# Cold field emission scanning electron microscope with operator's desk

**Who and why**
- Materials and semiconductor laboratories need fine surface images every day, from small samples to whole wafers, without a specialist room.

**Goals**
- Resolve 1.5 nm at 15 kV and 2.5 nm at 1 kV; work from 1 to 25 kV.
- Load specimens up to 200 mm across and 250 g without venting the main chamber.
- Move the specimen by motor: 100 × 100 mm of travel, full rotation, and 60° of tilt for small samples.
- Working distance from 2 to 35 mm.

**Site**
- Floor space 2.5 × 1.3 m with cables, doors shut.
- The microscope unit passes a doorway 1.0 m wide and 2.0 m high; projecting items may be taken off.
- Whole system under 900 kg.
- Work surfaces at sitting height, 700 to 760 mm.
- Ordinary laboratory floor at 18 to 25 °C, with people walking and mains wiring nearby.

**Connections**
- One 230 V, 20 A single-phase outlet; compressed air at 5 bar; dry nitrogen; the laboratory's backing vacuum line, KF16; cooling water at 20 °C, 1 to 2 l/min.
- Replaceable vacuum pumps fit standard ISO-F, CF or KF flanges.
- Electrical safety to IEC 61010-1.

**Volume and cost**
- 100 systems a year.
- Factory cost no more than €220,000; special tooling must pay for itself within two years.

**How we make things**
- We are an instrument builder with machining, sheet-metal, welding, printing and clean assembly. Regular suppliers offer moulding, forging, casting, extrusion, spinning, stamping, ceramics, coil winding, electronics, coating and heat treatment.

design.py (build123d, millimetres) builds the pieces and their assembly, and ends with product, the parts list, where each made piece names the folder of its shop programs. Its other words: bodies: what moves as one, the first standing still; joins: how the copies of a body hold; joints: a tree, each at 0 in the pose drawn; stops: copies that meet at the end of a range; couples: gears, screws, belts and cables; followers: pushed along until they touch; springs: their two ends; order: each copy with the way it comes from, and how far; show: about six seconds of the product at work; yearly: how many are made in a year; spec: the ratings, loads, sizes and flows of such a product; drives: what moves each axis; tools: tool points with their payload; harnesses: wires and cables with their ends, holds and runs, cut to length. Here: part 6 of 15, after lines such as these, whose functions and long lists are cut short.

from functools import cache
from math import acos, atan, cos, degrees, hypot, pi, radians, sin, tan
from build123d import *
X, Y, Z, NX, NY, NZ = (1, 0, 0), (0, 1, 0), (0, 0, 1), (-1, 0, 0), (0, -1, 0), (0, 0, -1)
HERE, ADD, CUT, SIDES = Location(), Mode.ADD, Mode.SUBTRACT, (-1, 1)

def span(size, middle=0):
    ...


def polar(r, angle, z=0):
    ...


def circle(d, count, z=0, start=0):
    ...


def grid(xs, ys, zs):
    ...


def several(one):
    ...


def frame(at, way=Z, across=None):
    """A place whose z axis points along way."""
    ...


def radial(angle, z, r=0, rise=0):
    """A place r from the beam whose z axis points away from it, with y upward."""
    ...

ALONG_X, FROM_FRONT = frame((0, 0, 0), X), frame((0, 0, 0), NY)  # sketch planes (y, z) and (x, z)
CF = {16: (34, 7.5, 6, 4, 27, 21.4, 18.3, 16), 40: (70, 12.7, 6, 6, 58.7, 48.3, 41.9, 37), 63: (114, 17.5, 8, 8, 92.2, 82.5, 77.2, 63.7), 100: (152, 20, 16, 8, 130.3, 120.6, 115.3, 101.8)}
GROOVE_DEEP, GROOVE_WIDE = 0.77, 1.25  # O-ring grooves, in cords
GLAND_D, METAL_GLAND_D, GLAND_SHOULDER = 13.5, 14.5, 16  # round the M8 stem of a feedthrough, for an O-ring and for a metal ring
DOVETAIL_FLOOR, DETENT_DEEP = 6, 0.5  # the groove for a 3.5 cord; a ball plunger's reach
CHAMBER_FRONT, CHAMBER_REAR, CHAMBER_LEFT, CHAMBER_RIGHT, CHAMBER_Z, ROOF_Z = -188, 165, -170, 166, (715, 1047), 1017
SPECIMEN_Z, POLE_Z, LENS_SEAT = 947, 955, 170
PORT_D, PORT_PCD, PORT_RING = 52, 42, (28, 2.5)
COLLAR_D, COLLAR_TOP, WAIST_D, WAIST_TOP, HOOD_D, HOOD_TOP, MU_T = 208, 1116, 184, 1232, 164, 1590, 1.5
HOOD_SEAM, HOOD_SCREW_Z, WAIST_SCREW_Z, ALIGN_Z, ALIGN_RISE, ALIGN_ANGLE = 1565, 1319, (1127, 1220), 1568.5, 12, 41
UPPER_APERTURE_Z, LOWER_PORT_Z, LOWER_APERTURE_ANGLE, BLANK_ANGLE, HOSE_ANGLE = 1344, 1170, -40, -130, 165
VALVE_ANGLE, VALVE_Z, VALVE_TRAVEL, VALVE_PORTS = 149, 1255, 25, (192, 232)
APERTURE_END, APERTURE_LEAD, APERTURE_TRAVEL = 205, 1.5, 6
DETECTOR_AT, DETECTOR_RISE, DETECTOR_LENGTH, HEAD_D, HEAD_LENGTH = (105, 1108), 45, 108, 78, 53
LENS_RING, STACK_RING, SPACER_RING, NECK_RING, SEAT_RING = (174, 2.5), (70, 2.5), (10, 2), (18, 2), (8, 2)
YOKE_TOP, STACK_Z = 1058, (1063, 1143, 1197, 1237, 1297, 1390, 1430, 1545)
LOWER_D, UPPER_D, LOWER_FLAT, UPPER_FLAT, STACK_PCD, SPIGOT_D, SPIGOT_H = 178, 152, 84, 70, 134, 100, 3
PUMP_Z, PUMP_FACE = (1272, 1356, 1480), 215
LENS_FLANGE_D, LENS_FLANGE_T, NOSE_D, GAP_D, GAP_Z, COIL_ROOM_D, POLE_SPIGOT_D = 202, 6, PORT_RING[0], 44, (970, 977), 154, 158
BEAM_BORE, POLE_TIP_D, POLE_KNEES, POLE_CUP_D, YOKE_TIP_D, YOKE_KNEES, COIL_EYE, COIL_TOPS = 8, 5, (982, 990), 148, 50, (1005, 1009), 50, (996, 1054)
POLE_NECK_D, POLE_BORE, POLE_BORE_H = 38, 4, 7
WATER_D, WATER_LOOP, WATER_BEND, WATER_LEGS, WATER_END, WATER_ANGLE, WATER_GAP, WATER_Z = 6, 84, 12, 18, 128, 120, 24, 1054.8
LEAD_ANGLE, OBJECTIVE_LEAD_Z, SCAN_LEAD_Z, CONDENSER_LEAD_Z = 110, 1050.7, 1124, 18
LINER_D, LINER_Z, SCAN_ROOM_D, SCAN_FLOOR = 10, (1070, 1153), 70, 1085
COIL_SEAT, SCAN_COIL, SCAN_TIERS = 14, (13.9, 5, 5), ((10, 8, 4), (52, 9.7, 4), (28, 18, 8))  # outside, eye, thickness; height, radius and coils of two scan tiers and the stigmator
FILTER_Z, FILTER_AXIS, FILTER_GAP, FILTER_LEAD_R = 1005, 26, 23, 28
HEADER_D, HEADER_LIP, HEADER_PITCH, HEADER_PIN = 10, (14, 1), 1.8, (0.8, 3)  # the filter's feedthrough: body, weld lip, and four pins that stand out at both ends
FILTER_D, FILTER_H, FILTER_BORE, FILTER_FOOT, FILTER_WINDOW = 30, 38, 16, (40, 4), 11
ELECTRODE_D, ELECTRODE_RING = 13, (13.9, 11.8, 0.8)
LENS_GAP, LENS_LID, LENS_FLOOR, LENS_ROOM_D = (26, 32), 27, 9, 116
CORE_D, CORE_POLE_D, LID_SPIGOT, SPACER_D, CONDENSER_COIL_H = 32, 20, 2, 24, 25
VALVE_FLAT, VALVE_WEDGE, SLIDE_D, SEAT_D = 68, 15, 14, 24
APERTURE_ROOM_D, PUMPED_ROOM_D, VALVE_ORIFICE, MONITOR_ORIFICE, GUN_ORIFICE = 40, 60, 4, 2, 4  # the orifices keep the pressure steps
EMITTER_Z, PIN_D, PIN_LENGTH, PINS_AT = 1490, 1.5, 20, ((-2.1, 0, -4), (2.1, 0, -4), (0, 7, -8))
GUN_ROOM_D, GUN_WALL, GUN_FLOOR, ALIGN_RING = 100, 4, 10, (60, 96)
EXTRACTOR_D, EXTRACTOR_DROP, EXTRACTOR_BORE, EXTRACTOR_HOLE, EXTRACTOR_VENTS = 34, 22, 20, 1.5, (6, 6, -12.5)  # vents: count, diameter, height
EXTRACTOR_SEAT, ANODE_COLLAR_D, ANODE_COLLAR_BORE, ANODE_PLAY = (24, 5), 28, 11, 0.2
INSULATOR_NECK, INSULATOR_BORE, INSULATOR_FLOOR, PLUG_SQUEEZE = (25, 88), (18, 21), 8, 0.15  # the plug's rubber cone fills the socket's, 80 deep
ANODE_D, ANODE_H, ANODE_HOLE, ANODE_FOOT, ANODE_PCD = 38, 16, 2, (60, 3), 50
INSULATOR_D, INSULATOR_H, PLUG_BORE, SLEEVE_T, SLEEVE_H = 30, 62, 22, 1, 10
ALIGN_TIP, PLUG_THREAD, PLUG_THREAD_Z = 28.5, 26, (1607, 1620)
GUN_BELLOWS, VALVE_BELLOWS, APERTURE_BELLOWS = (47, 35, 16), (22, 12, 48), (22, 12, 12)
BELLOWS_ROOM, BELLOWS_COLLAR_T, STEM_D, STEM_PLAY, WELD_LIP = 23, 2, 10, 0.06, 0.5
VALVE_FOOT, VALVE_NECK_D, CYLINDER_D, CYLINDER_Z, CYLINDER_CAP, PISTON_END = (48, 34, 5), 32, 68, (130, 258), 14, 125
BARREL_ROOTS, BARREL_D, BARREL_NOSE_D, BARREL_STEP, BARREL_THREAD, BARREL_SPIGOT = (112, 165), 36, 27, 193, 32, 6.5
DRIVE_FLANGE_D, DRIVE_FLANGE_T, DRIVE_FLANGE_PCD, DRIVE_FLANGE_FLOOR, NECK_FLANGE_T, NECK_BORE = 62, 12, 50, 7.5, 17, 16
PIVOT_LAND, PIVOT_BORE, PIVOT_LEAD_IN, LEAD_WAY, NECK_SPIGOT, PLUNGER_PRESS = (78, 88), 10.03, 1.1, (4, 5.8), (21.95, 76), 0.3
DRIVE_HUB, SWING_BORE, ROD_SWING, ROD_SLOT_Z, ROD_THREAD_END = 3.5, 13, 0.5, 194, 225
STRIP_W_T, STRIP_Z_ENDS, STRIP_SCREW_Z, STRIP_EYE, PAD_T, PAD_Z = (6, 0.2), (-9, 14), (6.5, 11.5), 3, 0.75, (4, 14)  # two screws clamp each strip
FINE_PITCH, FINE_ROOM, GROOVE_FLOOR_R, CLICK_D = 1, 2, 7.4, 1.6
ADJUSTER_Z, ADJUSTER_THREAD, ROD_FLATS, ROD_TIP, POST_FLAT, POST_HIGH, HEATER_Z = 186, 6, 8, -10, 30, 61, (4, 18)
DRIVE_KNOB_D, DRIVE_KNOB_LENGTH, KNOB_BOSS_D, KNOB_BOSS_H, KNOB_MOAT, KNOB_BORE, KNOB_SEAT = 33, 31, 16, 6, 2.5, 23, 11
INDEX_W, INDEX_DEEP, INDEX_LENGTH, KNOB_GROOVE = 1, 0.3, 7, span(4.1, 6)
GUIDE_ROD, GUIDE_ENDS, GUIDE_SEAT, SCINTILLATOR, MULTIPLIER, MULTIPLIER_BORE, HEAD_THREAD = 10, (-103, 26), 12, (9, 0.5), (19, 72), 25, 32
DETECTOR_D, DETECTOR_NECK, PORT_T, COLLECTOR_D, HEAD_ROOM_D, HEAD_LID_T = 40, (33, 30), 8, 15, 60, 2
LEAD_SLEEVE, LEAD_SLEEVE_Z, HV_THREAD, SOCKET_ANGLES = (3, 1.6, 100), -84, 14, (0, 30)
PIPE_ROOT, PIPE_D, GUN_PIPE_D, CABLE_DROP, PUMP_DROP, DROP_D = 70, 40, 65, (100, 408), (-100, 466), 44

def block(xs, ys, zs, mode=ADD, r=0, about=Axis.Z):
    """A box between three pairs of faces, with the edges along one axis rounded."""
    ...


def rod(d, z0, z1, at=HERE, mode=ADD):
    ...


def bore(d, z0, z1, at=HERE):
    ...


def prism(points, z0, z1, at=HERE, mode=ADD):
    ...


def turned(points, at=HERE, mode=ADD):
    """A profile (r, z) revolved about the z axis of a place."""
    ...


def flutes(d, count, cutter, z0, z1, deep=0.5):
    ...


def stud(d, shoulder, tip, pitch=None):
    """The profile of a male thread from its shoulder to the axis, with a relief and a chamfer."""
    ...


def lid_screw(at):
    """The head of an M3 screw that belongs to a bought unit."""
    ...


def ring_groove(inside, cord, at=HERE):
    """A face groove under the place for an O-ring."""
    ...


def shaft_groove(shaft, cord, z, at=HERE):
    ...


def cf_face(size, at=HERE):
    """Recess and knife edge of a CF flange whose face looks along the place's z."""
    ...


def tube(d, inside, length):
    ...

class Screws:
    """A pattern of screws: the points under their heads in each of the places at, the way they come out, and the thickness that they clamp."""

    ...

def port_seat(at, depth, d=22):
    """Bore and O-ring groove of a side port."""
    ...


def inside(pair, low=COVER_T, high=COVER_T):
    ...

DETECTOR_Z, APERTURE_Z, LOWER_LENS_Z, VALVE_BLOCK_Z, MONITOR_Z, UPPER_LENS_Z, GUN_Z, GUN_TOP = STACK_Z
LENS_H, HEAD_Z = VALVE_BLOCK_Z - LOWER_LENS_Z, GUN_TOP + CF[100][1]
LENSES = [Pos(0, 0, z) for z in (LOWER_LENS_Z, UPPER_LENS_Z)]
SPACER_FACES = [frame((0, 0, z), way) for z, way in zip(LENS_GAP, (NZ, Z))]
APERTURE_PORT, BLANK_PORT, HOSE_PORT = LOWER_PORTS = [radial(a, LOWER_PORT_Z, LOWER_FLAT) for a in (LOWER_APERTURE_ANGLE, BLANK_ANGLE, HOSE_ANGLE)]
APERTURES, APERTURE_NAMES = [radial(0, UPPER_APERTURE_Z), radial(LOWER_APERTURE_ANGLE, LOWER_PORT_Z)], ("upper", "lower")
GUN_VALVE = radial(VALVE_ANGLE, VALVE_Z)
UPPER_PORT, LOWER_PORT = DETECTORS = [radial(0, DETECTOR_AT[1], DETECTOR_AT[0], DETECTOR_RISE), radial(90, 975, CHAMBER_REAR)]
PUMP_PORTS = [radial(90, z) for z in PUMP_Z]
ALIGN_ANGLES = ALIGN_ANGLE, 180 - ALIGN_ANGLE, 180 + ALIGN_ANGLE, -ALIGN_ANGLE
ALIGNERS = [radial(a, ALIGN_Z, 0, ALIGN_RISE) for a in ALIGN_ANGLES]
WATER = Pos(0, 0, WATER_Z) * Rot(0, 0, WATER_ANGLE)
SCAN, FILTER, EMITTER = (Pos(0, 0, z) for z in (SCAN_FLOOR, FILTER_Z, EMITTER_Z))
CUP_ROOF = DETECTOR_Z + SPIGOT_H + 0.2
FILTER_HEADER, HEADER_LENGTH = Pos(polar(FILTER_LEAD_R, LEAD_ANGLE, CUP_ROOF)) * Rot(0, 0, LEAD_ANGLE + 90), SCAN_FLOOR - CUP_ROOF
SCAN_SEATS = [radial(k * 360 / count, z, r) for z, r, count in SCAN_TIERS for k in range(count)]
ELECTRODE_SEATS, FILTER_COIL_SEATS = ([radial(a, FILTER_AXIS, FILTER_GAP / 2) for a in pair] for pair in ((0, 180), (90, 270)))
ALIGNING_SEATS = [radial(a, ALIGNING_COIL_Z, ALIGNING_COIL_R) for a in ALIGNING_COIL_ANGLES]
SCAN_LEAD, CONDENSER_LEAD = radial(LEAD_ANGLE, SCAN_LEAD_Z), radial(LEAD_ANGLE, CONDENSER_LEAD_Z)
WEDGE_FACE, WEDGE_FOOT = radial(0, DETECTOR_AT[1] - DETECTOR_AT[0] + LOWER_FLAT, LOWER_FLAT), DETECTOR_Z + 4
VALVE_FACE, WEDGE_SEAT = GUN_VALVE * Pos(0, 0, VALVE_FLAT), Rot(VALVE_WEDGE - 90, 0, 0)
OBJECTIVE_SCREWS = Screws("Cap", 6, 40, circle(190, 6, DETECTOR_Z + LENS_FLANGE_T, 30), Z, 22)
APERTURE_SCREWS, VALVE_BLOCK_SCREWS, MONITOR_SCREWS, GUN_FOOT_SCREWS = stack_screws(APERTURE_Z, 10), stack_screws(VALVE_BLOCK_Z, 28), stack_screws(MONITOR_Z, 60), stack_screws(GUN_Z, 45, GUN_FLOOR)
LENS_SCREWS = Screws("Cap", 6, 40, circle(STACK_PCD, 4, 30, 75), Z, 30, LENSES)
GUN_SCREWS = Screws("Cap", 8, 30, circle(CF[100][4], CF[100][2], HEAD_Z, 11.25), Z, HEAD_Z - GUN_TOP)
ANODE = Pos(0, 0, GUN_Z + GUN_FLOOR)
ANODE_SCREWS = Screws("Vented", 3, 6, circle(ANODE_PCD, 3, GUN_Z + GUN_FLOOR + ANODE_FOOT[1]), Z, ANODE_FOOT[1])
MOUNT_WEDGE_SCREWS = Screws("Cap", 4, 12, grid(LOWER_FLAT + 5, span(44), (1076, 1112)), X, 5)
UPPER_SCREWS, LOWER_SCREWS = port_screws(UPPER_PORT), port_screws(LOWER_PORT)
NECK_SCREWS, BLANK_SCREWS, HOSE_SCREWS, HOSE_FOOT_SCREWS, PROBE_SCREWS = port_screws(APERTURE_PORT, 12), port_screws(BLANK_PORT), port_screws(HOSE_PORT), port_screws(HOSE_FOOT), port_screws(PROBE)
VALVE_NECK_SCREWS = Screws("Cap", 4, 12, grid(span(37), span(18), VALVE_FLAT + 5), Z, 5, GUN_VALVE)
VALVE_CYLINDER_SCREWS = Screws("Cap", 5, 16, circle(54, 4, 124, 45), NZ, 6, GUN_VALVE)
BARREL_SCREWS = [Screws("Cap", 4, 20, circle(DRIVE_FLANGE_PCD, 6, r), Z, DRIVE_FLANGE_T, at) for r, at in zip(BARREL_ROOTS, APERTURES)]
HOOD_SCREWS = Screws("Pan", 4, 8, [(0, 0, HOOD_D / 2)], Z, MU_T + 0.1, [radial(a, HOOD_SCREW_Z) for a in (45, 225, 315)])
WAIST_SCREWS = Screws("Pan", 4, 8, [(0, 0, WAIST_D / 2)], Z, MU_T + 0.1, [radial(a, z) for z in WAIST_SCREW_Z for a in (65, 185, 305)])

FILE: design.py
def stacked(d, z0, z1, socket=True, seal=True, lead=0.5):
    """A column section: a spigot and seal on top, a socket beneath."""
    spigot = SPIGOT_D / 2 - 0.04
    turned([(0, z0), (d / 2, z0), (d / 2, z1), (spigot, z1), (spigot, z1 + SPIGOT_H - lead), (spigot - lead, z1 + SPIGOT_H), (0, z1 + SPIGOT_H)])
    if seal:
        ring_groove(*STACK_RING, Pos(0, 0, z1 + SPIGOT_H))
    if socket:
        bore(SPIGOT_D, z0, z0 + SPIGOT_H)


def flat(at, high):
    prism([(-40, -high / 2), (40, -high / 2), (40, high / 2), (-40, high / 2)], 0, 30, at, CUT)


def make_objective_yoke():
    seat, roof, rim, room, spigot = LENS_SEAT / 2 - 0.08, CHAMBER_Z[1], LENS_FLANGE_D / 2, COIL_ROOM_D / 2, POLE_SPIGOT_D / 2
    bed, side = WATER_Z - WATER_D / 2, WATER_D / 2 + 0.1
    with BuildPart() as yoke:
        turned([(GAP_D / 2, GAP_Z[0]), (YOKE_TIP_D / 2, GAP_Z[0]), (seat, YOKE_KNEES[0]), (seat, roof), (rim, roof), (rim, YOKE_TOP), (spigot, YOKE_TOP), (spigot, YOKE_TOP - SPIGOT_H),
                (room, YOKE_TOP - SPIGOT_H), (room, YOKE_KNEES[1]), (COIL_EYE / 2, GAP_Z[1]), (GAP_D / 2, GAP_Z[1])])
        turned([(WATER_LOOP - side, bed), (WATER_LOOP + side, bed), (WATER_LOOP + side, YOKE_TOP), (WATER_LOOP - side, YOKE_TOP)], mode=CUT)
        prism([(60, -36), (110, -36), (110, 36), (60, 36)], -WATER_D / 2, WATER_D, WATER, CUT)
        prism([(70, -3), (110, -3), (110, 3), (70, 3)], OBJECTIVE_LEAD_Z - WATER_Z - 1.5, 0, WATER, CUT)
        OBJECTIVE_SCREWS.clear()
    return yoke.part


def make_objective_pole():
    beam, nose, neck, rim, spigot = BEAM_BORE / 2, NOSE_D / 2 - 0.03, POLE_NECK_D / 2, LENS_FLANGE_D / 2, POLE_SPIGOT_D / 2 - 0.04
    (low, high), under, crest, seat, throat = POLE_KNEES, YOKE_TOP - SPIGOT_H + 0.2, DETECTOR_Z + SPIGOT_H, FILTER_FOOT[0] / 2, FILTER_BORE / 2
    with BuildPart() as pole:
        turned([(POLE_BORE / 2, POLE_Z), (POLE_TIP_D / 2, POLE_Z), (nose, GAP_Z[0]), (nose, GAP_Z[1]), (neck, low), (neck, high), (COIL_ROOM_D / 2 - 0.5, under), (spigot, under),
                (spigot, YOKE_TOP), (rim, YOKE_TOP), (rim, DETECTOR_Z), (spigot, DETECTOR_Z), (spigot, crest - 0.5), (spigot - 0.5, crest),  # this spigot centres the column
                (POLE_CUP_D / 2, crest), (POLE_CUP_D / 2, DETECTOR_Z), (seat, FILTER_Z + FILTER_FOOT[1]), (seat, FILTER_Z),
                (throat, FILTER_Z), (throat, high), (beam, high), (beam, POLE_Z + POLE_BORE_H), (POLE_BORE / 2, POLE_Z + POLE_BORE_H)])
        ring_groove(*LENS_RING, Pos(0, 0, DETECTOR_Z))
        OBJECTIVE_SCREWS.clear()
    return pole.part


def make_gap_ring():  # non-magnetic; keeps the coil out of the vacuum
    with BuildPart() as ring:
        rod(GAP_D - 0.06, *GAP_Z)
        bore(NOSE_D, *GAP_Z)
        shaft_groove(*PORT_RING, sum(GAP_Z) / 2)
    return ring.part


def make_objective_coil():  # 4.8 ohms
    eye, rim = COIL_EYE / 2, COIL_ROOM_D / 2 - 0.1
    with BuildPart() as coil:
        turned([(eye, GAP_Z[1]), (rim, YOKE_KNEES[1] - 0.05), (rim, COIL_TOPS[1]), (eye, COIL_TOPS[0])])
    return coil.part


def water_loop():
    """The cooling pipe's leg on the +y side: its end, its knee, and where it meets the loop on a tangent."""
    x, y, _ = start = polar(WATER_LOOP, WATER_GAP)
    return (WATER_END, WATER_LEGS / 2, 0), (x + (y - WATER_LEGS / 2) * tan(radians(WATER_GAP)), WATER_LEGS / 2, 0), start


def make_cooling_pipe():
    with BuildPart() as pipe:
        with BuildLine() as way:
            for s in SIDES:
                FilletPolyline(*((x, s * y) for x, y, _ in water_loop()), radius=WATER_BEND)
            ThreePointArc(*(polar(WATER_LOOP, a) for a in (WATER_GAP, 180, -WATER_GAP)))
        with BuildSketch(Plane(frame(water_loop()[0], X))):
            Circle(WATER_D / 2)
            Circle(WATER_D / 2 - 1, mode=CUT)
        sweep(path=way.wire())
    return pipe.part


def make_field_filter():  # earthed metal round the beam; carries two electrodes and, across them, two coils
    eye, foot, step = FILTER_BORE / 2, FILTER_FOOT[0] / 2 - 0.05, FILTER_FOOT[1]
    with BuildPart() as carrier:
        turned([(eye, 0), (foot, 0), (foot, step), (FILTER_D / 2, step), (FILTER_D / 2, FILTER_H), (eye, FILTER_H)])
        bore(COIL_SEAT, 0, 8, ELECTRODE_SEATS + FILTER_COIL_SEATS)
        bore(FILTER_WINDOW, -FILTER_GAP / 2, 0, ELECTRODE_SEATS)
    return carrier.part


def make_filter_electrode():  # a grid, which lets the secondary electrons through to the detector
    with BuildPart() as electrode:
        rod(ELECTRODE_D, 0, 0.5)
        bore(3, 0, 0.5, [HERE, *(Pos(p) for p in circle(7.6, 6))])
    return electrode.part


def make_electrode_ring():  # insulates an electrode, behind the rim of its window
    return tube(*ELECTRODE_RING)


def make_detector_section():
    with BuildPart() as section:
        stacked(LOWER_D, DETECTOR_Z, APERTURE_Z, False, False)
        rod(LENS_FLANGE_D, DETECTOR_Z, DETECTOR_Z + LENS_FLANGE_T)
        rod(WAIST_D - 2 * MU_T - 0.2, *span(14, WAIST_SCREW_Z[0]))  # centres the waist shield
        block((LOWER_FLAT, LENS_FLANGE_D), span(LENS_FLANGE_D), (WEDGE_FOOT, APERTURE_Z), CUT)
        bore(SCAN_ROOM_D, SCAN_FLOOR, APERTURE_Z + SPIGOT_H)
        shaft_groove(LINER_D, 2, SCAN_FLOOR - 1.3)
        bore(LINER_D, LINER_Z[0], SCAN_FLOOR)
        bore(BEAM_BORE, DETECTOR_Z, SCAN_FLOOR)
        bore(POLE_SPIGOT_D, DETECTOR_Z, CUP_ROOF)
        bore(HEADER_D, 0, HEADER_LENGTH, FILTER_HEADER)
        bore(HEADER_LIP[0], 0, HEADER_LIP[1], FILTER_HEADER)
        bore(8, 30, LOWER_D / 2, SCAN_LEAD)
        bore(LEAD_HOLE + 4, LOWER_D / 2 - 3, WAIST_D / 2, SCAN_LEAD)
        bore(18, -90, 0, UPPER_PORT)
        ring_groove(*PORT_RING, WEDGE_FACE)
        OBJECTIVE_SCREWS.clear()
        APERTURE_SCREWS.tap()
        MOUNT_WEDGE_SCREWS.tap()
        WAIST_SCREWS.tap(HERE)
    return section.part


def make_filter_feedthrough():  # its lip is laser-welded from the vacuum side
    (lip, t), (pin, reach) = HEADER_LIP, HEADER_PIN
    with BuildPart() as header:
        rod(lip, 0, t)
        rod(HEADER_D - 0.2, t, HEADER_LENGTH)
        rod(pin, -reach, HEADER_LENGTH + reach, [Pos((k - 1.5) * HEADER_PITCH, 0, 0) for k in range(4)])
    return header.part


def make_liner_tube():  # keeps the scan coils out of the vacuum
    r, (low, high) = LINER_D / 2 - 0.03, inside(LINER_Z, 0, 0.2)
    with BuildPart() as liner:
        turned([(BEAM_BORE / 2, low), (r - 0.4, low), (r, low + 1.5), (r, high - 1.5), (r - 0.4, high), (BEAM_BORE / 2, high)])
    return liner.part


def make_scan_former():
    (_, narrow, _), _, (middle, wide, _) = SCAN_TIERS
    with BuildPart() as former:
        rod(2 * (narrow + SCAN_COIL[2]), 0, APERTURE_Z + SPIGOT_H - SCAN_FLOOR)
        rod(2 * (wide + SCAN_COIL[2]), *span(18, middle))
        bore(LINER_D, 0, APERTURE_Z + SPIGOT_H - SCAN_FLOOR)
        bore(COIL_SEAT, 0, 8, SCAN_SEATS)
    return former.part


def make_scan_coil():
    return tube(*SCAN_COIL)


def make_aperture_section():
    rim, top = WAIST_D / 2 - MU_T - 0.1, WAIST_SCREW_Z[1] + 6
    with BuildPart() as section:
        stacked(LOWER_D, APERTURE_Z, LOWER_LENS_Z, lead=0.1)
        turned([(UPPER_D / 2 + 4, LOWER_LENS_Z), (LOWER_D / 2, LOWER_LENS_Z), (rim, WAIST_SCREW_Z[1] - 8), (rim, top), (UPPER_D / 2 + 4, top)])
        shaft_groove(LINER_D, 2, APERTURE_Z + SPIGOT_H + 1.3)
        bore(LINER_D, APERTURE_Z, LINER_Z[1])
        bore(BEAM_BORE, APERTURE_Z, LOWER_LENS_Z)
        bore(APERTURE_ROOM_D, LINER_Z[1] + 3, LOWER_LENS_Z + SPIGOT_H)
        bore(LEAD_HOLE + 4, UPPER_D / 2, WAIST_D / 2, LENSES[0] * CONDENSER_LEAD)
        for port in LOWER_PORTS:
            flat(port, 54)
            port_seat(port, LOWER_FLAT - 12)
        APERTURE_SCREWS.clear(sink=40)
        for pattern in (LENS_SCREWS, NECK_SCREWS, BLANK_SCREWS, HOSE_SCREWS, WAIST_SCREWS):
            pattern.tap(HERE)
    return section.part


def make_condenser_yoke():
    beam, pole, core, room, rim = (d / 2 for d in (BEAM_BORE, CORE_POLE_D, CORE_D, LENS_ROOM_D, UPPER_D))
    socket, ledge, face = room + LID_SPIGOT, LENS_LID - LID_SPIGOT - 0.2, LENS_GAP[0]
    with BuildPart() as yoke:
        turned([(beam, SPIGOT_H), (SPIGOT_D / 2, SPIGOT_H), (SPIGOT_D / 2, 0), (rim, 0), (rim, LENS_LID), (socket, LENS_LID), (socket, ledge), (room, ledge),
                (room, LENS_FLOOR), (core, LENS_FLOOR), (core, face - 4), (pole, face - 4), (pole, face), (beam, face)])
        bore(6, room - 2, rim, CONDENSER_LEAD)
        LENS_SCREWS.clear()
    return yoke.part


def make_condenser_lid():
    pole, room, face = CORE_POLE_D / 2, LENS_ROOM_D / 2, LENS_GAP[1]
    with BuildPart() as lid:
        stacked(UPPER_D, LENS_LID, LENS_H, False)
        rod(LENS_ROOM_D + 2 * LID_SPIGOT - 0.08, LENS_LID - LID_SPIGOT, LENS_LID)
        turned([(0, LENS_FLOOR), (room, LENS_FLOOR), (room, face + 3), (pole, face + 3), (pole, face), (0, face)], mode=CUT)
        bore(BEAM_BORE, face, LENS_H + SPIGOT_H)
        LENS_SCREWS.clear(sink=12)
        VALVE_BLOCK_SCREWS.tap(LENSES[0], 3)
        GUN_FOOT_SCREWS.tap(LENSES[1], 3)
    return lid.part


def make_pole_spacer():  # non-magnetic; centres the poles and seals their gap
    (low, high), beam, socket, rim = LENS_GAP, BEAM_BORE / 2, CORE_POLE_D / 2 + 0.03, SPACER_D / 2
    with BuildPart() as spacer:
        turned([(beam, low), (socket, low), (socket, low - 1), (rim, low - 1), (rim, high + 1), (socket, high + 1), (socket, high), (beam, high)])
        for face in SPACER_FACES:
            ring_groove(*SPACER_RING, face)
    return spacer.part


def make_condenser_coil():  # 7.9 ohms
    return tube(LENS_ROOM_D - 2, CORE_D + 0.2, CONDENSER_COIL_H)


def pump_socket(k):
    bore(35, 25, UPPER_D / 2, PUMP_PORTS[k])
    bore(PIPE_D, PIPE_ROOT, UPPER_D / 2, PUMP_PORTS[k])


def make_valve_section():
    with BuildPart() as section:
        stacked(UPPER_D, VALVE_BLOCK_Z, MONITOR_Z)
        bore(VALVE_ORIFICE, VALVE_BLOCK_Z, MONITOR_Z)
        bore(PUMPED_ROOM_D, VALVE_Z + SLIDE_D, MONITOR_Z + SPIGOT_H)
        bore(SEAT_D, 0, 25, GUN_VALVE * WEDGE_SEAT)
        ring_groove(*SEAT_RING, GUN_VALVE * WEDGE_SEAT)
        pump_socket(0)
        flat(VALVE_FACE, 40)
        bore(SLIDE_D, 8, VALVE_FLAT, GUN_VALVE)
        ring_groove(*NECK_RING, VALVE_FACE)
        VALVE_BLOCK_SCREWS.clear(sink=40)
        MONITOR_SCREWS.tap()
        VALVE_NECK_SCREWS.tap(HERE)
    return section.part


def make_monitor_section():
    with BuildPart() as section:
        stacked(UPPER_D, MONITOR_Z, UPPER_LENS_Z)
        rod(HOOD_D - 2 * MU_T - 0.1, *span(14, HOOD_SCREW_Z))
        bore(MONITOR_ORIFICE, MONITOR_Z, UPPER_LENS_Z)
        bore(PUMPED_ROOM_D, MONITOR_Z + 12, UPPER_LENS_Z + SPIGOT_H)
        pump_socket(1)
        bore(NECK_BORE, 0, UPPER_D / 2, APERTURES[0])
        bore(24, UPPER_FLAT, UPPER_D / 2, APERTURES[0])
        bore(COIL_SEAT, 0, HOOD_D / 2, ALIGNING_SEATS)  # four coils outside the vacuum steer the beam onto the objective aperture
        MONITOR_SCREWS.clear(sink=80)
        LENS_SCREWS.tap(HERE)
        HOOD_SCREWS.tap(HERE)
    return section.part


def make_gun_chamber():
    beam, room, wall, rim, floor, neck = GUN_ORIFICE / 2, GUN_ROOM_D / 2, GUN_ROOM_D / 2 + GUN_WALL, CF[100][0] / 2, GUN_Z + GUN_FLOOR, GUN_TOP - CF[100][1]
    with BuildPart() as chamber:
        turned([(beam, GUN_Z + SPIGOT_H), (SPIGOT_D / 2, GUN_Z + SPIGOT_H), (SPIGOT_D / 2, GUN_Z), (UPPER_D / 2, GUN_Z), (UPPER_D / 2, floor), (wall, floor),
                (wall, neck), (rim, neck), (rim, GUN_TOP), (room, GUN_TOP), (room, floor), (beam, floor)])
        cf_face(100, Pos(0, 0, GUN_TOP))  # CF100
        bore(GUN_PIPE_D, 0, rim, PUMP_PORTS[2])
        GUN_FOOT_SCREWS.clear()
        GUN_SCREWS.tap(past=8)
        ANODE_SCREWS.tap()
    return chamber.part


def make_gun_flange():
    rim, room, lip, seat, top = CF[100][0] / 2, GUN_BELLOWS[0] / 2 + 0.5, GUN_BELLOWS[1] / 2, HEAD_Z - GUN_BELLOWS[2], HOOD_TOP - 4
    inner, outer = (d / 2 for d in ALIGN_RING)
    with BuildPart() as flange:
        turned([(lip + 2, GUN_TOP), (rim, GUN_TOP), (rim, HEAD_Z), (outer, HEAD_Z), (outer, top), (inner, top), (inner, HEAD_Z), (room, HEAD_Z), (room, seat),
                (lip, seat), (lip, seat - WELD_LIP), (lip + 2, seat - WELD_LIP)])
        cf_face(100, frame((0, 0, GUN_TOP), NZ))  # CF100
        GUN_SCREWS.clear()
        bore(6, inner - 2, outer + 4, ALIGNERS)
    return flange.part


def make_gun_bellows():
    return tube(*GUN_BELLOWS)


def make_insulator_sleeve():  # shrinks as the ceramic does
    return tube(INSULATOR_D, INSULATOR_D - 2 * SLEEVE_T, SLEEVE_H)

def make_gun_head():  # the aligning screws bear square on its cone
    seat = lambda z: ALIGN_TIP / cos(radians(ALIGN_RISE)) - (z - ALIGN_Z) * tan(radians(ALIGN_RISE))
    foot, neck, socket, (shoulder, top) = EMITTER_Z + INSULATOR_H + SLEEVE_H, INSULATOR_D / 2, PLUG_BORE / 2, PLUG_THREAD_Z
    spigot, low, high = neck - SLEEVE_T - 0.03, HEAD_Z + 5, HEAD_Z + 14
    room, roof = INSULATOR_NECK[0] / 2 + 0.5, EMITTER_Z + INSULATOR_NECK[1] + 1
    with BuildPart() as head:
        turned([(room, foot - 2), (spigot, foot - 2), (spigot, foot), (neck, foot), (neck, HEAD_Z), (seat(low), HEAD_Z), (seat(low), low), (seat(high), high), (seat(high), shoulder, 2),
                *stud(PLUG_THREAD, shoulder, top, 1)[:-1], (socket, top), (socket, roof), (room, roof)])
    return head.part


def make_gun_insulator():  # its neck is metallised and earthed, so that no air lies in the field
    seat, step, rim, neck, top = EXTRACTOR_SEAT[0] / 2, EXTRACTOR_SEAT[1], INSULATOR_D / 2, INSULATOR_NECK[0] / 2, INSULATOR_NECK[1]
    with BuildPart() as insulator:
        turned([(0, 0), (seat, 0), (seat, step), (rim, step), (rim, INSULATOR_H), (neck, INSULATOR_H), (neck, top), *socket_cone()[::-1], (0, INSULATOR_FLOOR)])
        bore(PIN_D + 0.05, 0, INSULATOR_FLOOR, [Pos(x, y, 0) for x, y, _ in PINS_AT])
    return insulator.part


def socket_cone(more=0, z=0):
    return [(INSULATOR_BORE[0] / 2 + more, z + INSULATOR_FLOOR), (INSULATOR_BORE[1] / 2 + more, z + INSULATOR_NECK[1])]


def make_gun_pin():  # two carry the flashing current, the third the extraction voltage
    with BuildPart() as pin:
        turned([(0, 0), (PIN_D / 2, 0), (PIN_D / 2, PIN_LENGTH - 0.3), (PIN_D / 2 - 0.3, PIN_LENGTH), (0, PIN_LENGTH)])
    return pin.part


EMITTER_CLAMPS = [radial(a, -2.5, PINS_AT[1][0] + PIN_D / 2) for a in (0, 180)]
ANODE_CLAMPS = [radial(a, -3, ANODE_COLLAR_D / 2) for a in range(45, 360, 90)]


def make_emitter():  # plugged on last, and clamped to its pins
    with BuildPart() as emitter:
        rod(10, -5, 0)
        prism([(-2.5, -5), (-2.5, -11), (0, -16), (2.5, -11), (2.5, -5), (1.7, -5), (1.7, -10.8), (0, -14.4), (-1.7, -10.8), (-1.7, -5)], -0.4, 0.4, FROM_FRONT)
        turned([(0, -15), (0.3, -15), (0.3, -16.5), (0, -18)])
        bore(PIN_D + 0.05, 0, 4, [Pos(p) for p in PINS_AT[:2]])
        bore(3, -PIN_D / 2, 3, EMITTER_CLAMPS)
    return emitter.part


def make_anode_collar():  # brazed to the insulator and the third pin
    (x, y, foot), seat, top, rim, eye = PINS_AT[2], EXTRACTOR_SEAT[0] / 2 + 0.03, EXTRACTOR_SEAT[1], ANODE_COLLAR_D / 2, ANODE_COLLAR_BORE / 2
    with BuildPart() as collar:
        turned([(seat, top), (rim, top), (rim, foot), (eye, foot), (eye, foot + 2), (seat, foot + 2)])
        bore(PIN_D + 0.05, foot, 0, Pos(x, y, 0))
        bore(4.2, 0, rim, EMITTER_CLAMPS)  # the way in for the emitter's screws
    return collar.part


def make_extraction_anode():  # four screws centre it under the tip; the tip is pumped through its vents
    rim, seat, room, hole, face, ledge = EXTRACTOR_D / 2, ANODE_COLLAR_D / 2 + ANODE_PLAY, EXTRACTOR_BORE / 2, EXTRACTOR_HOLE / 2, -EXTRACTOR_DROP, PINS_AT[2][2]
    count, vent, z = EXTRACTOR_VENTS
    with BuildPart() as anode:
        turned([(seat, 2), (rim, 2, 2), (rim, face, 6), (hole, face), (hole, face + 1), (room, face + 1), (room, ledge), (seat, ledge)])
        bore(vent, room - 2, rim, [radial(k * 360 / count, z) for k in range(count)])
        bore(3, 0, 4, ANODE_CLAMPS)
    return anode.part


def make_second_anode():
    foot, step, rim, beam, hole = ANODE_FOOT[0] / 2, ANODE_FOOT[1], ANODE_D / 2, GUN_ORIFICE / 2, ANODE_HOLE / 2
    with BuildPart() as anode:
        turned([(beam, 0), (foot, 0), (foot, step), (rim, step), (rim, ANODE_H, 6), (hole, ANODE_H), (hole, ANODE_H - 4), (beam, ANODE_H - 4)])
        ANODE_SCREWS.clear(ANODE)
    return anode.part


def make_aligning_screw():
    with BuildPart() as screw:
        turned([(0, ALIGN_TIP), (2.2, ALIGN_TIP), (3, ALIGN_TIP + 0.8), (3, 125), (0, 125)])
    return screw.part


def make_aligning_handle():
    with BuildPart() as handle:
        turned([(3.08, 98), (7, 98), (11, 102, 2), (7.5, 111, 6), (12, 119, 8), (12, 152, 7), (0, 152), (0, 125), (3.08, 125)])
        flutes(24, 6, 5, 118, 152, 1.25)
    return handle.part


PLUG_PATH = [(0, 0, 1630), (0, 0, 1700), (26, 80, 1680)]


def make_high_voltage_plug():
    with BuildPart() as plug:
        turned([(0, EMITTER_Z + INSULATOR_FLOOR), *socket_cone(PLUG_SQUEEZE, EMITTER_Z), (10.9, 1620), (13, 1620), (13, 1608), (16, 1608), (16, 1630, 1), (12, 1632), (12, 1640), (0, 1640)])
        with BuildLine() as boot:
            FilletPolyline(*PLUG_PATH, radius=36)
        with BuildSketch(Plane(PLUG_PATH[0])):
            Circle(9)
        sweep(path=boot.wire())
        bore(PIN_D, 0, PIN_LENGTH + 1, [EMITTER * Pos(p) for p in PINS_AT])
    return plug.part


SWITCH = Pos(-6, -42, HOOD_TOP)
SWITCH_SCREWS = Screws("Pan", 3, 6, grid(span(14), -15.5, 1.5), Z, 1.5, SWITCH)


def make_cap_switch():
    with BuildPart() as switch:
        block(span(24), (-20, 4), (0, 1.5))
        block(span(24), (2.5, 4), (0, 50))
        block(span(32), (-12, 2.5), (28, 56), r=2, about=Axis.Y)
        turned([(0, 56), (6, 56), (6, 62), (2.5, 62), (2.5, 74, 1), (0, 74)], Pos(0, -5, 0))
        SWITCH_SCREWS.clear()
    return switch.part


def shield_can(d, z0, z1, opening, r):
    turned([(d / 2, z0), (d / 2, z1, r), (opening / 2, z1), (opening / 2, z1 - MU_T), (d / 2 - MU_T, z1 - MU_T, r - MU_T), (d / 2 - MU_T, z0)])


# Notches in the shields: angle, width, from and to in height, corner radius
COLLAR_NOTCHES = [(0, 59, (WEDGE_FOOT - 1, COLLAR_TOP + 10), 4), (WATER_ANGLE, 32, (CHAMBER_Z[1] - 10, YOKE_TOP + 3), 4)]
WAIST_NOTCH = (0, 60, (COLLAR_TOP - 10, 1138), 4)
HOOD_NOTCHES = [(angle, w, (WAIST_TOP - w, z + w / 2), w / 2 - 1) for angle, w, z in ((0, 26, UPPER_APERTURE_Z), (VALVE_ANGLE, 38, VALVE_Z), (90, GUN_PIPE_D + 7, PUMP_Z[2]))]
CAP_NOTCHES = [(angle, 9, (HOOD_TOP - 17, HOOD_TOP + 15), 4) for angle in ALIGN_ANGLES]
NOTCH_FLOOR = 64
LEAD_HOLE, LEAD_GROMMETS = 10, [at * Pos(0, 0, WAIST_D / 2) for at in (SCAN_LEAD, LENSES[0] * CONDENSER_LEAD)]


def shield_notch(angle, w, zs, r):
    prism([(-w / 2, zs[0], r), (w / 2, zs[0], r), (w / 2, zs[1], r), (-w / 2, zs[1], r)], NOTCH_FLOOR, 110, radial(angle, 0), CUT)


def make_lens_collar():
    with BuildPart() as collar:
        shield_can(COLLAR_D, CHAMBER_Z[1], COLLAR_TOP, LOWER_D + 4, 6)
        for notch in COLLAR_NOTCHES:
            shield_notch(*notch)
    return collar.part


def make_waist_shield():
    with BuildPart() as shield:
        shield_can(WAIST_D, COLLAR_TOP, WAIST_TOP, UPPER_D + 4, 4)
        bore(PORT_D + 2, -10, 20, LOWER_PORTS)
        shield_notch(*WAIST_NOTCH)
        bore(LEAD_HOLE, -12, 8, LEAD_GROMMETS)
        bore(4.5, -3, 1, WAIST_SCREWS.seats)
    return shield.part


def make_lead_grommet():
    eye, waist, rim, under = 3, LEAD_HOLE / 2, LEAD_HOLE / 2 + 1.5, -MU_T - 0.25
    with BuildPart() as grommet:
        turned([(eye, 1.5, 1), (rim, 1.5, 1), (rim, 0), (waist, 0), (waist, under), (rim, under), (rim, under - 1, 0.6), (eye, under - 1, 0.6)])
    return grommet.part


def make_column_hood():
    with BuildPart() as hood:
        rod(HOOD_D, WAIST_TOP + 1, HOOD_SEAM)
        bore(HOOD_D - 2 * MU_T, WAIST_TOP, HOOD_SEAM)
        for notch in HOOD_NOTCHES:
            shield_notch(*notch)
        bore(4.5, -3, 1, HOOD_SCREWS.seats)
    return hood.part


def make_hood_cap():  # welded on and ground flush
    with BuildPart() as cap:
        shield_can(HOOD_D, HOOD_SEAM, HOOD_TOP, 58, 10)
        for notch in CAP_NOTCHES:
            shield_notch(*notch)
        SWITCH_SCREWS.tap(HERE)
    return cap.part


# ---------------------------------------------------------------- Gun valve, apertures and detectors


VALVE_FLOOR = VALVE_FLAT + VALVE_FOOT[2]


def make_valve_neck():
    with BuildPart() as neck:
        block(span(VALVE_FOOT[0]), span(VALVE_FOOT[1]), (VALVE_FLAT, VALVE_FLOOR), r=4)
        rod(VALVE_NECK_D, VALVE_FLAT, CYLINDER_Z[0])
        rod(CYLINDER_D, CYLINDER_Z[0] - VALVE_CYLINDER_SCREWS.grip, CYLINDER_Z[0])
        bore(VALVE_BELLOWS[1], VALVE_FLAT, VALVE_FLOOR)
        bore(VALVE_BELLOWS[1] + 4, VALVE_FLAT, VALVE_FLOOR - WELD_LIP)
        bore(BELLOWS_ROOM, VALVE_FLOOR, CYLINDER_Z[0])
        VALVE_NECK_SCREWS.clear()
        VALVE_CYLINDER_SCREWS.clear()
    return neck.part


def make_valve_bellows():
    return tube(*VALVE_BELLOWS)


def make_bellows_collar():  # shuts a bellows round its rod
    return tube(VALVE_BELLOWS[0], STEM_D, BELLOWS_COLLAR_T)


def make_valve_slide():  # its wedge face shuts on the seat's O-ring
    r, stem, tip, heel = SLIDE_D / 2 - 0.03, (STEM_D - STEM_PLAY) / 2, VALVE_TRAVEL - 8, VALVE_FLOOR - 1.5
    with BuildPart() as slide:
        turned([(0, tip), (r - 0.5, tip), (r, tip + 1), (r, heel), (stem, heel), (stem, PISTON_END), *stud(8, PISTON_END, PISTON_END + 10)])
        split(bisect_by=Plane(Pos(0, 0, VALVE_TRAVEL) * WEDGE_SEAT), keep=Keep.TOP)
    return slide.part


def make_valve_cylinder():
    (front, back), (low, high), cap = CYLINDER_Z, inside(CYLINDER_Z, CYLINDER_CAP, CYLINDER_CAP), CYLINDER_D / 2
    ties = [Pos(p) for p in circle(CYLINDER_D - 7, 4, 0, 45)]
    with BuildPart() as cylinder:
        turned([(6.05, front), (cap, front), (cap, low), (cap - 4, low), (cap - 4, high), (cap, high), (cap, back, 1), (0, back), (0, 200), (25, 200), (25, 163), (6.05, 163)])
        rod(5, low, high, ties)
        rod(6, back - 2, back + 4, ties)
        rod(10, 28, 46, [frame((0, 0, z), Y) for z in VALVE_PORTS])
        VALVE_CYLINDER_SCREWS.tap()
    return cylinder.part


def make_valve_piston():
    with BuildPart() as piston:
        turned([(4, 125), (6, 125), (6, 188), (24.95, 188), (24.95, 200), (0, 200), (0, 138), (4, 138)])
    return piston.part


APERTURE_RODS, APERTURE_KNOBS = ([f"{name} {part}" for name in APERTURE_NAMES] for part in ("aperture", "knob"))
DRIVE_FLANGES = [at * Pos(0, 0, root - DRIVE_FLANGE_T) for at, root in zip(APERTURES, BARREL_ROOTS)]
BARREL_ROOFS = [root - DRIVE_FLANGE_T + DRIVE_FLANGE_FLOOR + APERTURE_BELLOWS[2] + BELLOWS_COLLAR_T + APERTURE_TRAVEL + 1 for root in BARREL_ROOTS]
DRIVE_KNOB_END = APERTURE_END + DRIVE_KNOB_LENGTH
FINE_KNOB_Z = APERTURE_END + KNOB_SEAT + FINE_ROOM, DRIVE_KNOB_END + KNOB_BOSS_H
FINE_FLUTES = KNOB_BOSS_D, 12, 2.5, FINE_KNOB_Z[1] - 4.5, FINE_KNOB_Z[1], 0.4
KNOB_END_SCREWS = Screws("Pan", 4, 8, [(0, 0, DRIVE_KNOB_END + KNOB_BOSS_H)], Z, 0, APERTURES, APERTURE_KNOBS)
KNOB_FLUTES, ADJUSTER_FLUTES = (DRIVE_KNOB_D, 20, 5, DRIVE_KNOB_END - 15, DRIVE_KNOB_END), (15, 12, 2.5, 20, 32, 0.4)
MONITOR_POST, MONITOR_STRIP = frame((0, POST_FLAT, 92), Y), APERTURES[0] * Pos(0, PAD_T, 0)
HEATER_POSTS = [frame((0, POST_FLAT, 144), Y), frame((0, -POST_FLAT, 144), NY)]
ROD_FACES, KNOB_DOG = [frame((s * ROD_FLATS / 2, 0, ADJUSTER_Z), (s, 0, 0)) for s in SIDES], frame((0, PLUNGER_PRESS - GROOVE_FLOOR_R - DETENT_DEEP, APERTURE_END + sum(KNOB_GROOVE) / 2), Y)
PIVOT_PLUNGER = frame((PIVOT_BORE / 2 + PLUNGER_PRESS - DETENT_DEEP, 0, (sum(PIVOT_LAND) - PIVOT_LEAD_IN - APERTURE_TRAVEL) / 2), X)
STRIP_STACK = 2 * PAD_T + STRIP_W_T[1]
FOIL_SCREWS = Screws("Cap", 2, 5, grid(0, STRIP_STACK, STRIP_SCREW_Z), Y, STRIP_STACK, APERTURES, APERTURE_RODS)
STRIP_EYES = [frame((0, 0, z), Y) for z in STRIP_SCREW_Z]
# Each bellows that a rod stretches: its copy, its fixed end, its length and the rod's body
ROD_BELLOWS = [
    *[(f"Aperture bellows-{k + 1}", at * Pos(0, 0, DRIVE_FLANGE_FLOOR), APERTURE_BELLOWS[2], APERTURE_RODS[k]) for k, at in enumerate(DRIVE_FLANGES)],
    ("Valve bellows-1", GUN_VALVE * Pos(0, 0, VALVE_FLOOR), VALVE_BELLOWS[2], "gun valve"),
]


def neck_flange(k, posts, gland):
    face, (low, high), land, room = BARREL_ROOTS[k] - DRIVE_FLANGE_T, PIVOT_LAND, PIVOT_BORE / 2, NECK_BORE / 2
    rod(DRIVE_FLANGE_D, face - NECK_FLANGE_T, face)
    turned([(0, UPPER_FLAT), (room, UPPER_FLAT), (room, low), (land, low), (land, high - PIVOT_LEAD_IN), (room, high), (room, face), (0, face)], mode=CUT)
    bore(LEAD_WAY[0], low, high, [Pos(0, s * LEAD_WAY[1], 0) for s in SIDES])  # for the leads, and to pump the bellows
    cf_face(16, Pos(0, 0, face))  # for a CF16 gasket
    for post in several(posts):
        prism([(-20, -20), (20, -20), (20, 20), (-20, 20)], 0, 2, post, CUT)
    bore(gland, -SEAT_RING[1] * GROOVE_DEEP, 0, posts)  # the feedthrough's seal
    bore(8, -10, 0, posts)
    bore(3, -POST_FLAT, 0, posts)
    BARREL_SCREWS[k].tap()


def make_upper_aperture_neck():
    with BuildPart() as neck:
        rod(24, UPPER_FLAT, 90)
        neck_flange(0, MONITOR_POST, METAL_GLAND_D)
    return neck.part


def make_lower_aperture_neck():
    with BuildPart() as neck:
        rod(PORT_D, LOWER_FLAT, LOWER_FLAT + 12)
        rod(28, LOWER_FLAT, 140)
        rod(*NECK_SPIGOT, LOWER_FLAT)
        neck_flange(1, HEATER_POSTS, GLAND_D)
        NECK_SCREWS.clear(APERTURES[1])
    return neck.part


def make_aperture_flange():
    top, eye = DRIVE_FLANGE_T + DRIVE_HUB, STEM_D / 2 + ROD_SWING
    with BuildPart() as flange:
        turned([(eye, 0), (DRIVE_FLANGE_D / 2, 0), (DRIVE_FLANGE_D / 2, DRIVE_FLANGE_T, 1), (BARREL_D / 2, DRIVE_FLANGE_T), (BARREL_D / 2, top), (eye, top)])
        bore(BARREL_THREAD, DRIVE_FLANGE_FLOOR, top)
        cf_face(16, frame((0, 0, 0), NZ))  # for a CF16 gasket
        BARREL_SCREWS[0].clear(DRIVE_FLANGES[0])
    return flange.part


def make_aperture_bellows():
    return tube(*APERTURE_BELLOWS)


def index_line(d):
    """Engraved on top of the barrel and of the knob; the two meet at each hole of the strip."""
    r, (low, high) = INDEX_W / 2, span(2 * INDEX_LENGTH, APERTURE_END)
    with BuildSketch(Plane.XZ.offset(INDEX_DEEP - r - d / 2), mode=Mode.PRIVATE) as cutter, Locations((0, APERTURE_END)):
        SlotCenterToCenter(high - low, INDEX_W, rotation=90)
        Rectangle(INDEX_W, 2 * (high - low), align=(Align.MAX, Align.CENTER), mode=CUT)
    revolve(cutter.sketch, Axis((0, d / 2 + r - INDEX_DEEP, 0), Z), mode=CUT)


def aperture_barrel(k):
    root, roof, end, seat, room, guide = BARREL_ROOTS[k] + DRIVE_HUB, BARREL_ROOFS[k], APERTURE_END, KNOB_BORE / 2 - 0.04, BELLOWS_ROOM / 2, STEM_D / 2 + 0.05
    low, high = (end + z for z in KNOB_GROOVE)
    with BuildPart() as barrel:
        turned([(room, root - BARREL_SPIGOT), *stud(BARREL_THREAD, root, root - BARREL_SPIGOT, 1)[-2::-1], (BARREL_D / 2, root), (BARREL_D / 2, BARREL_STEP, 2),
                (BARREL_NOSE_D / 2, BARREL_STEP), (BARREL_NOSE_D / 2, end - 0.1), (seat, end - 0.1), (seat, low), (GROOVE_FLOOR_R, low), (GROOVE_FLOOR_R, high), (seat, high),
                (seat, end + KNOB_SEAT), (guide, end + KNOB_SEAT), (guide, ROD_SLOT_Z), (SWING_BORE / 2, ROD_SLOT_Z), (SWING_BORE / 2, roof), (room, roof)])
        with BuildSketch(Plane.XY.offset(ROD_SLOT_Z)):  # the slot and the knob's relieved seat hold the rod's height, and let it swing sideways
            SlotCenterToCenter(2 * ROD_SWING, 2 * guide)
        extrude(amount=end + KNOB_SEAT - ROD_SLOT_Z, mode=CUT)
        for s in SIDES:
            turned([(seat, end - 0.1), (seat + 4, end - 0.1), (seat + 4, end + KNOB_SEAT), (seat, end + KNOB_SEAT)], Pos(s * ROD_SWING, 0, 0), CUT)
        bore(ADJUSTER_THREAD, -1, BARREL_D / 2, ROD_FACES[k])
        bore(5, -1, BARREL_D / 2, ROD_FACES[1 - k])  # a plunger holds the rod against the side screw
        bore(CLICK_D, 0, 4, KNOB_DOG)  # the knob's plunger runs in the groove, and drops in here once a turn
        index_line(BARREL_NOSE_D)
    return barrel.part


def make_upper_aperture_barrel():
    return aperture_barrel(0)


def make_lower_aperture_barrel():
    return aperture_barrel(1)


def make_aperture_rod():
    r, flats = (STEM_D - STEM_PLAY) / 2, inside(span(ADJUSTER_THREAD, ADJUSTER_Z), -APERTURE_TRAVEL, 0)
    with BuildPart() as bar:
        turned([(0, ROD_TIP), (r - 1, ROD_TIP), (r, ROD_TIP + 2), (r, APERTURE_END - 1), *stud(STEM_D, APERTURE_END - 1, ROD_THREAD_END)])
        block(span(12), (0, 6), (ROD_TIP, HEATER_Z[1] + 8), CUT)
        block(span(3), (-6, 0), (-7.5, 1.5), CUT, 1.4, Axis.Y)
        FOIL_SCREWS.tap(past=3)
        bore(4, -STEM_D, 1, PIVOT_PLUNGER)
        for s in SIDES:  # for the side screw, which also ends the travel, and the plunger
            block((s * ROD_FLATS / 2, s * STEM_D), span(STEM_D), flats, CUT)
    return bar.part


def make_aperture_heater():  # clamps the objective aperture and keeps it clean; two collars locate the strip
    with BuildPart() as heater:
        block(span(7), (STRIP_W_T[1], STRIP_STACK), HEATER_Z)
        rod(STRIP_EYE - 0.05, 0.05, STRIP_STACK, STRIP_EYES)
        FOIL_SCREWS.clear(d=2.1)
    return heater.part


def make_aperture_strip():
    with BuildPart() as strip:
        block(span(STRIP_W_T[0]), (0, STRIP_W_T[1]), STRIP_Z_ENDS)
        bore(STRIP_EYE, -1, 1, STRIP_EYES)
        bore(0.5, -1, 1, [frame((0, 0, -k * APERTURE_LEAD), Y) for k in range(5)])
    return strip.part


def make_strip_pad():  # a pair insulates the upper strip, whose current the beam monitor reads; their collars keep it off the screws
    with BuildPart() as pad:
        block(span(STRIP_W_T[0]), (0, PAD_T), PAD_Z)
        rod(STRIP_EYE - 0.05, 0, PAD_T + 0.08, STRIP_EYES)
        FOIL_SCREWS.clear(d=2.1)
    return pad.part


def make_aperture_knob():
    end, rim, nut = APERTURE_END, DRIVE_KNOB_D / 2, KNOB_BOSS_D / 2
    with BuildPart() as knob:
        turned([(KNOB_BORE / 2, end), (rim, end), (rim, DRIVE_KNOB_END, 1), (nut + KNOB_MOAT, DRIVE_KNOB_END), (nut + KNOB_MOAT, DRIVE_KNOB_END - 1), (nut, DRIVE_KNOB_END - 1),
                (nut, end + KNOB_SEAT), (KNOB_BORE / 2, end + KNOB_SEAT)])
        flutes(*KNOB_FLUTES)
        bore(4, -10, 0, KNOB_DOG)
        index_line(DRIVE_KNOB_D)
    return knob.part


def make_fine_knob():  # the vacuum's pull on the rod takes up both threads; the wider one holds it to the knob
    (foot, top), rim, nut = FINE_KNOB_Z, KNOB_BOSS_D / 2, STEM_D / 2
    with BuildPart() as knob:
        turned([(nut, foot), (rim - 0.75, foot), (rim, foot + 0.75), (rim, top, 1), (0, top), (0, DRIVE_KNOB_END + 1), (nut, DRIVE_KNOB_END + 1)])
        flutes(*FINE_FLUTES)
        KNOB_END_SCREWS.tap()
    return knob.part


def make_rod_plunger():
    with BuildPart() as plunger:
        turned([(0, 0), (1.2, 0, 0.6), (1.2, 1), (2.5, 1), (2.5, 13), (0, 13)])
        block(span(6), span(0.8), (12, 13), CUT)
    return plunger.part


def make_side_adjuster():
    with BuildPart() as screw:
        turned([(0, 32), (7.5, 32, 1), (7.5, 16), *stud(6, 16, 0, 0.5)])
        flutes(*ADJUSTER_FLUTES)
    return screw.part


def make_heater_feedthrough():
    with BuildPart() as post:
        turned([(0, 6 - POST_FLAT), (0.75, 6 - POST_FLAT), (0.75, -7), (4, -7), (4, 0), (GLAND_SHOULDER / 2, 0), (GLAND_SHOULDER / 2, 3), (7, 3), (7, 11), (15, 11), (15, 25), (6, 25), (6, 37), (7.5, 37), (7.5, 49), (4, 51), (4, POST_HIGH), (0, POST_HIGH)])
    return post.part


def make_beam_monitor():
    with BuildPart() as monitor:
        rod(1.5, 6 - POST_FLAT, 0, MONITOR_POST)
        rod(8, -7, 0, MONITOR_POST)
        rod(GLAND_SHOULDER, 0, 9, MONITOR_POST)
        rod(38, 8, 31, frame((0, POST_FLAT, 104), Y))
        block((-22, 93), (61, 90), (86, 153), r=2, about=Axis.Y)
        for x in (-14, 85):
            lid_screw(Pos(x, 66, 153))
    return monitor.part


def make_detector_wedge():
    x, z = DETECTOR_AT
    with BuildPart() as wedge:
        prism([(LOWER_FLAT, WEDGE_FOOT), (x - 3, WEDGE_FOOT), (x + 19, z - 19), (LOWER_FLAT + 2, z + 19), (LOWER_FLAT, z + 19)], *span(56), FROM_FRONT)
        port_seat(UPPER_PORT, 50, 18)
        MOUNT_WEDGE_SCREWS.clear(sink=40)
        UPPER_SCREWS.tap(HERE)
    return wedge.part


def make_detector_tube():
    guide, room, end = GUIDE_ROD / 2 + 0.05, MULTIPLIER_BORE / 2, DETECTOR_LENGTH + 9
    neck, knee, rim = DETECTOR_NECK[0] / 2, DETECTOR_NECK[1], DETECTOR_D / 2
    with BuildPart() as body:
        turned([(guide, 0), (PORT_D / 2, 0), (PORT_D / 2, PORT_T), (neck, PORT_T), (neck, knee), (rim, knee + 3), (rim, DETECTOR_LENGTH),
                *stud(HEAD_THREAD, DETECTOR_LENGTH, end, 1)[:-1], (room, end), (room, GUIDE_SEAT), (guide, GUIDE_SEAT)])
        bore(LEAD_SLEEVE[0] + 0.1, 0, GUIDE_SEAT, COLLECTOR_LEAD)
        UPPER_SCREWS.clear()
    return body.part


def make_lead_sleeve():  # takes the +10 kV lead, potted in it, through the wall and along the guide
    return tube(*LEAD_SLEEVE)


def make_light_guide():
    with BuildPart() as guide:
        rod(GUIDE_ROD, *GUIDE_ENDS)
    return guide.part


def make_scintillator():
    with BuildPart() as disc:
        rod(SCINTILLATOR[0], 0, SCINTILLATOR[1])
    return disc.part


def make_collector_ring():  # holds the scintillator on the guide's tip, and at +10 kV
    (d, t), guide = SCINTILLATOR, GUIDE_ROD / 2 + 0.05
    with BuildPart() as ring:
        turned([(guide, -6), (COLLECTOR_D / 2, -6), (COLLECTOR_D / 2, 2, 1.5), (4, 2), (4, t), (d / 2 + 0.05, t), (d / 2 + 0.05, 0), (guide, 0)])
    return ring.part


def make_photomultiplier():
    with BuildPart() as valve:
        rod(MULTIPLIER[0], GUIDE_ENDS[1], GUIDE_ENDS[1] + MULTIPLIER[1])
    return valve.part


HV_SOCKET, HEAD_SOCKET = (Rot(0, 0, a) * frame((0, -HEAD_D / 2, DETECTOR_LENGTH + 30), NY) for a in SOCKET_ANGLES)
HEAD_LID_SCREWS = Screws("Pan", 3, 6, circle(HEAD_D - 10, 2, DETECTOR_LENGTH + HEAD_LENGTH), Z, HEAD_LID_T, DETECTORS)  # in the wall of the head
HEAD_FLOOR, PREAMP_X, PREAMP_Y, PREAMP_PLUGS = DETECTOR_LENGTH + 10, span(44), 4, {"J1": (5, 0), "J2": (-6, 0)}
PREAMP, GUIDE_TIP, COLLECTOR_LEAD = Pos(0, 0, HEAD_FLOOR), frame((0, 0, GUIDE_ENDS[0]), NZ), Pos(0, 7.3, 0)
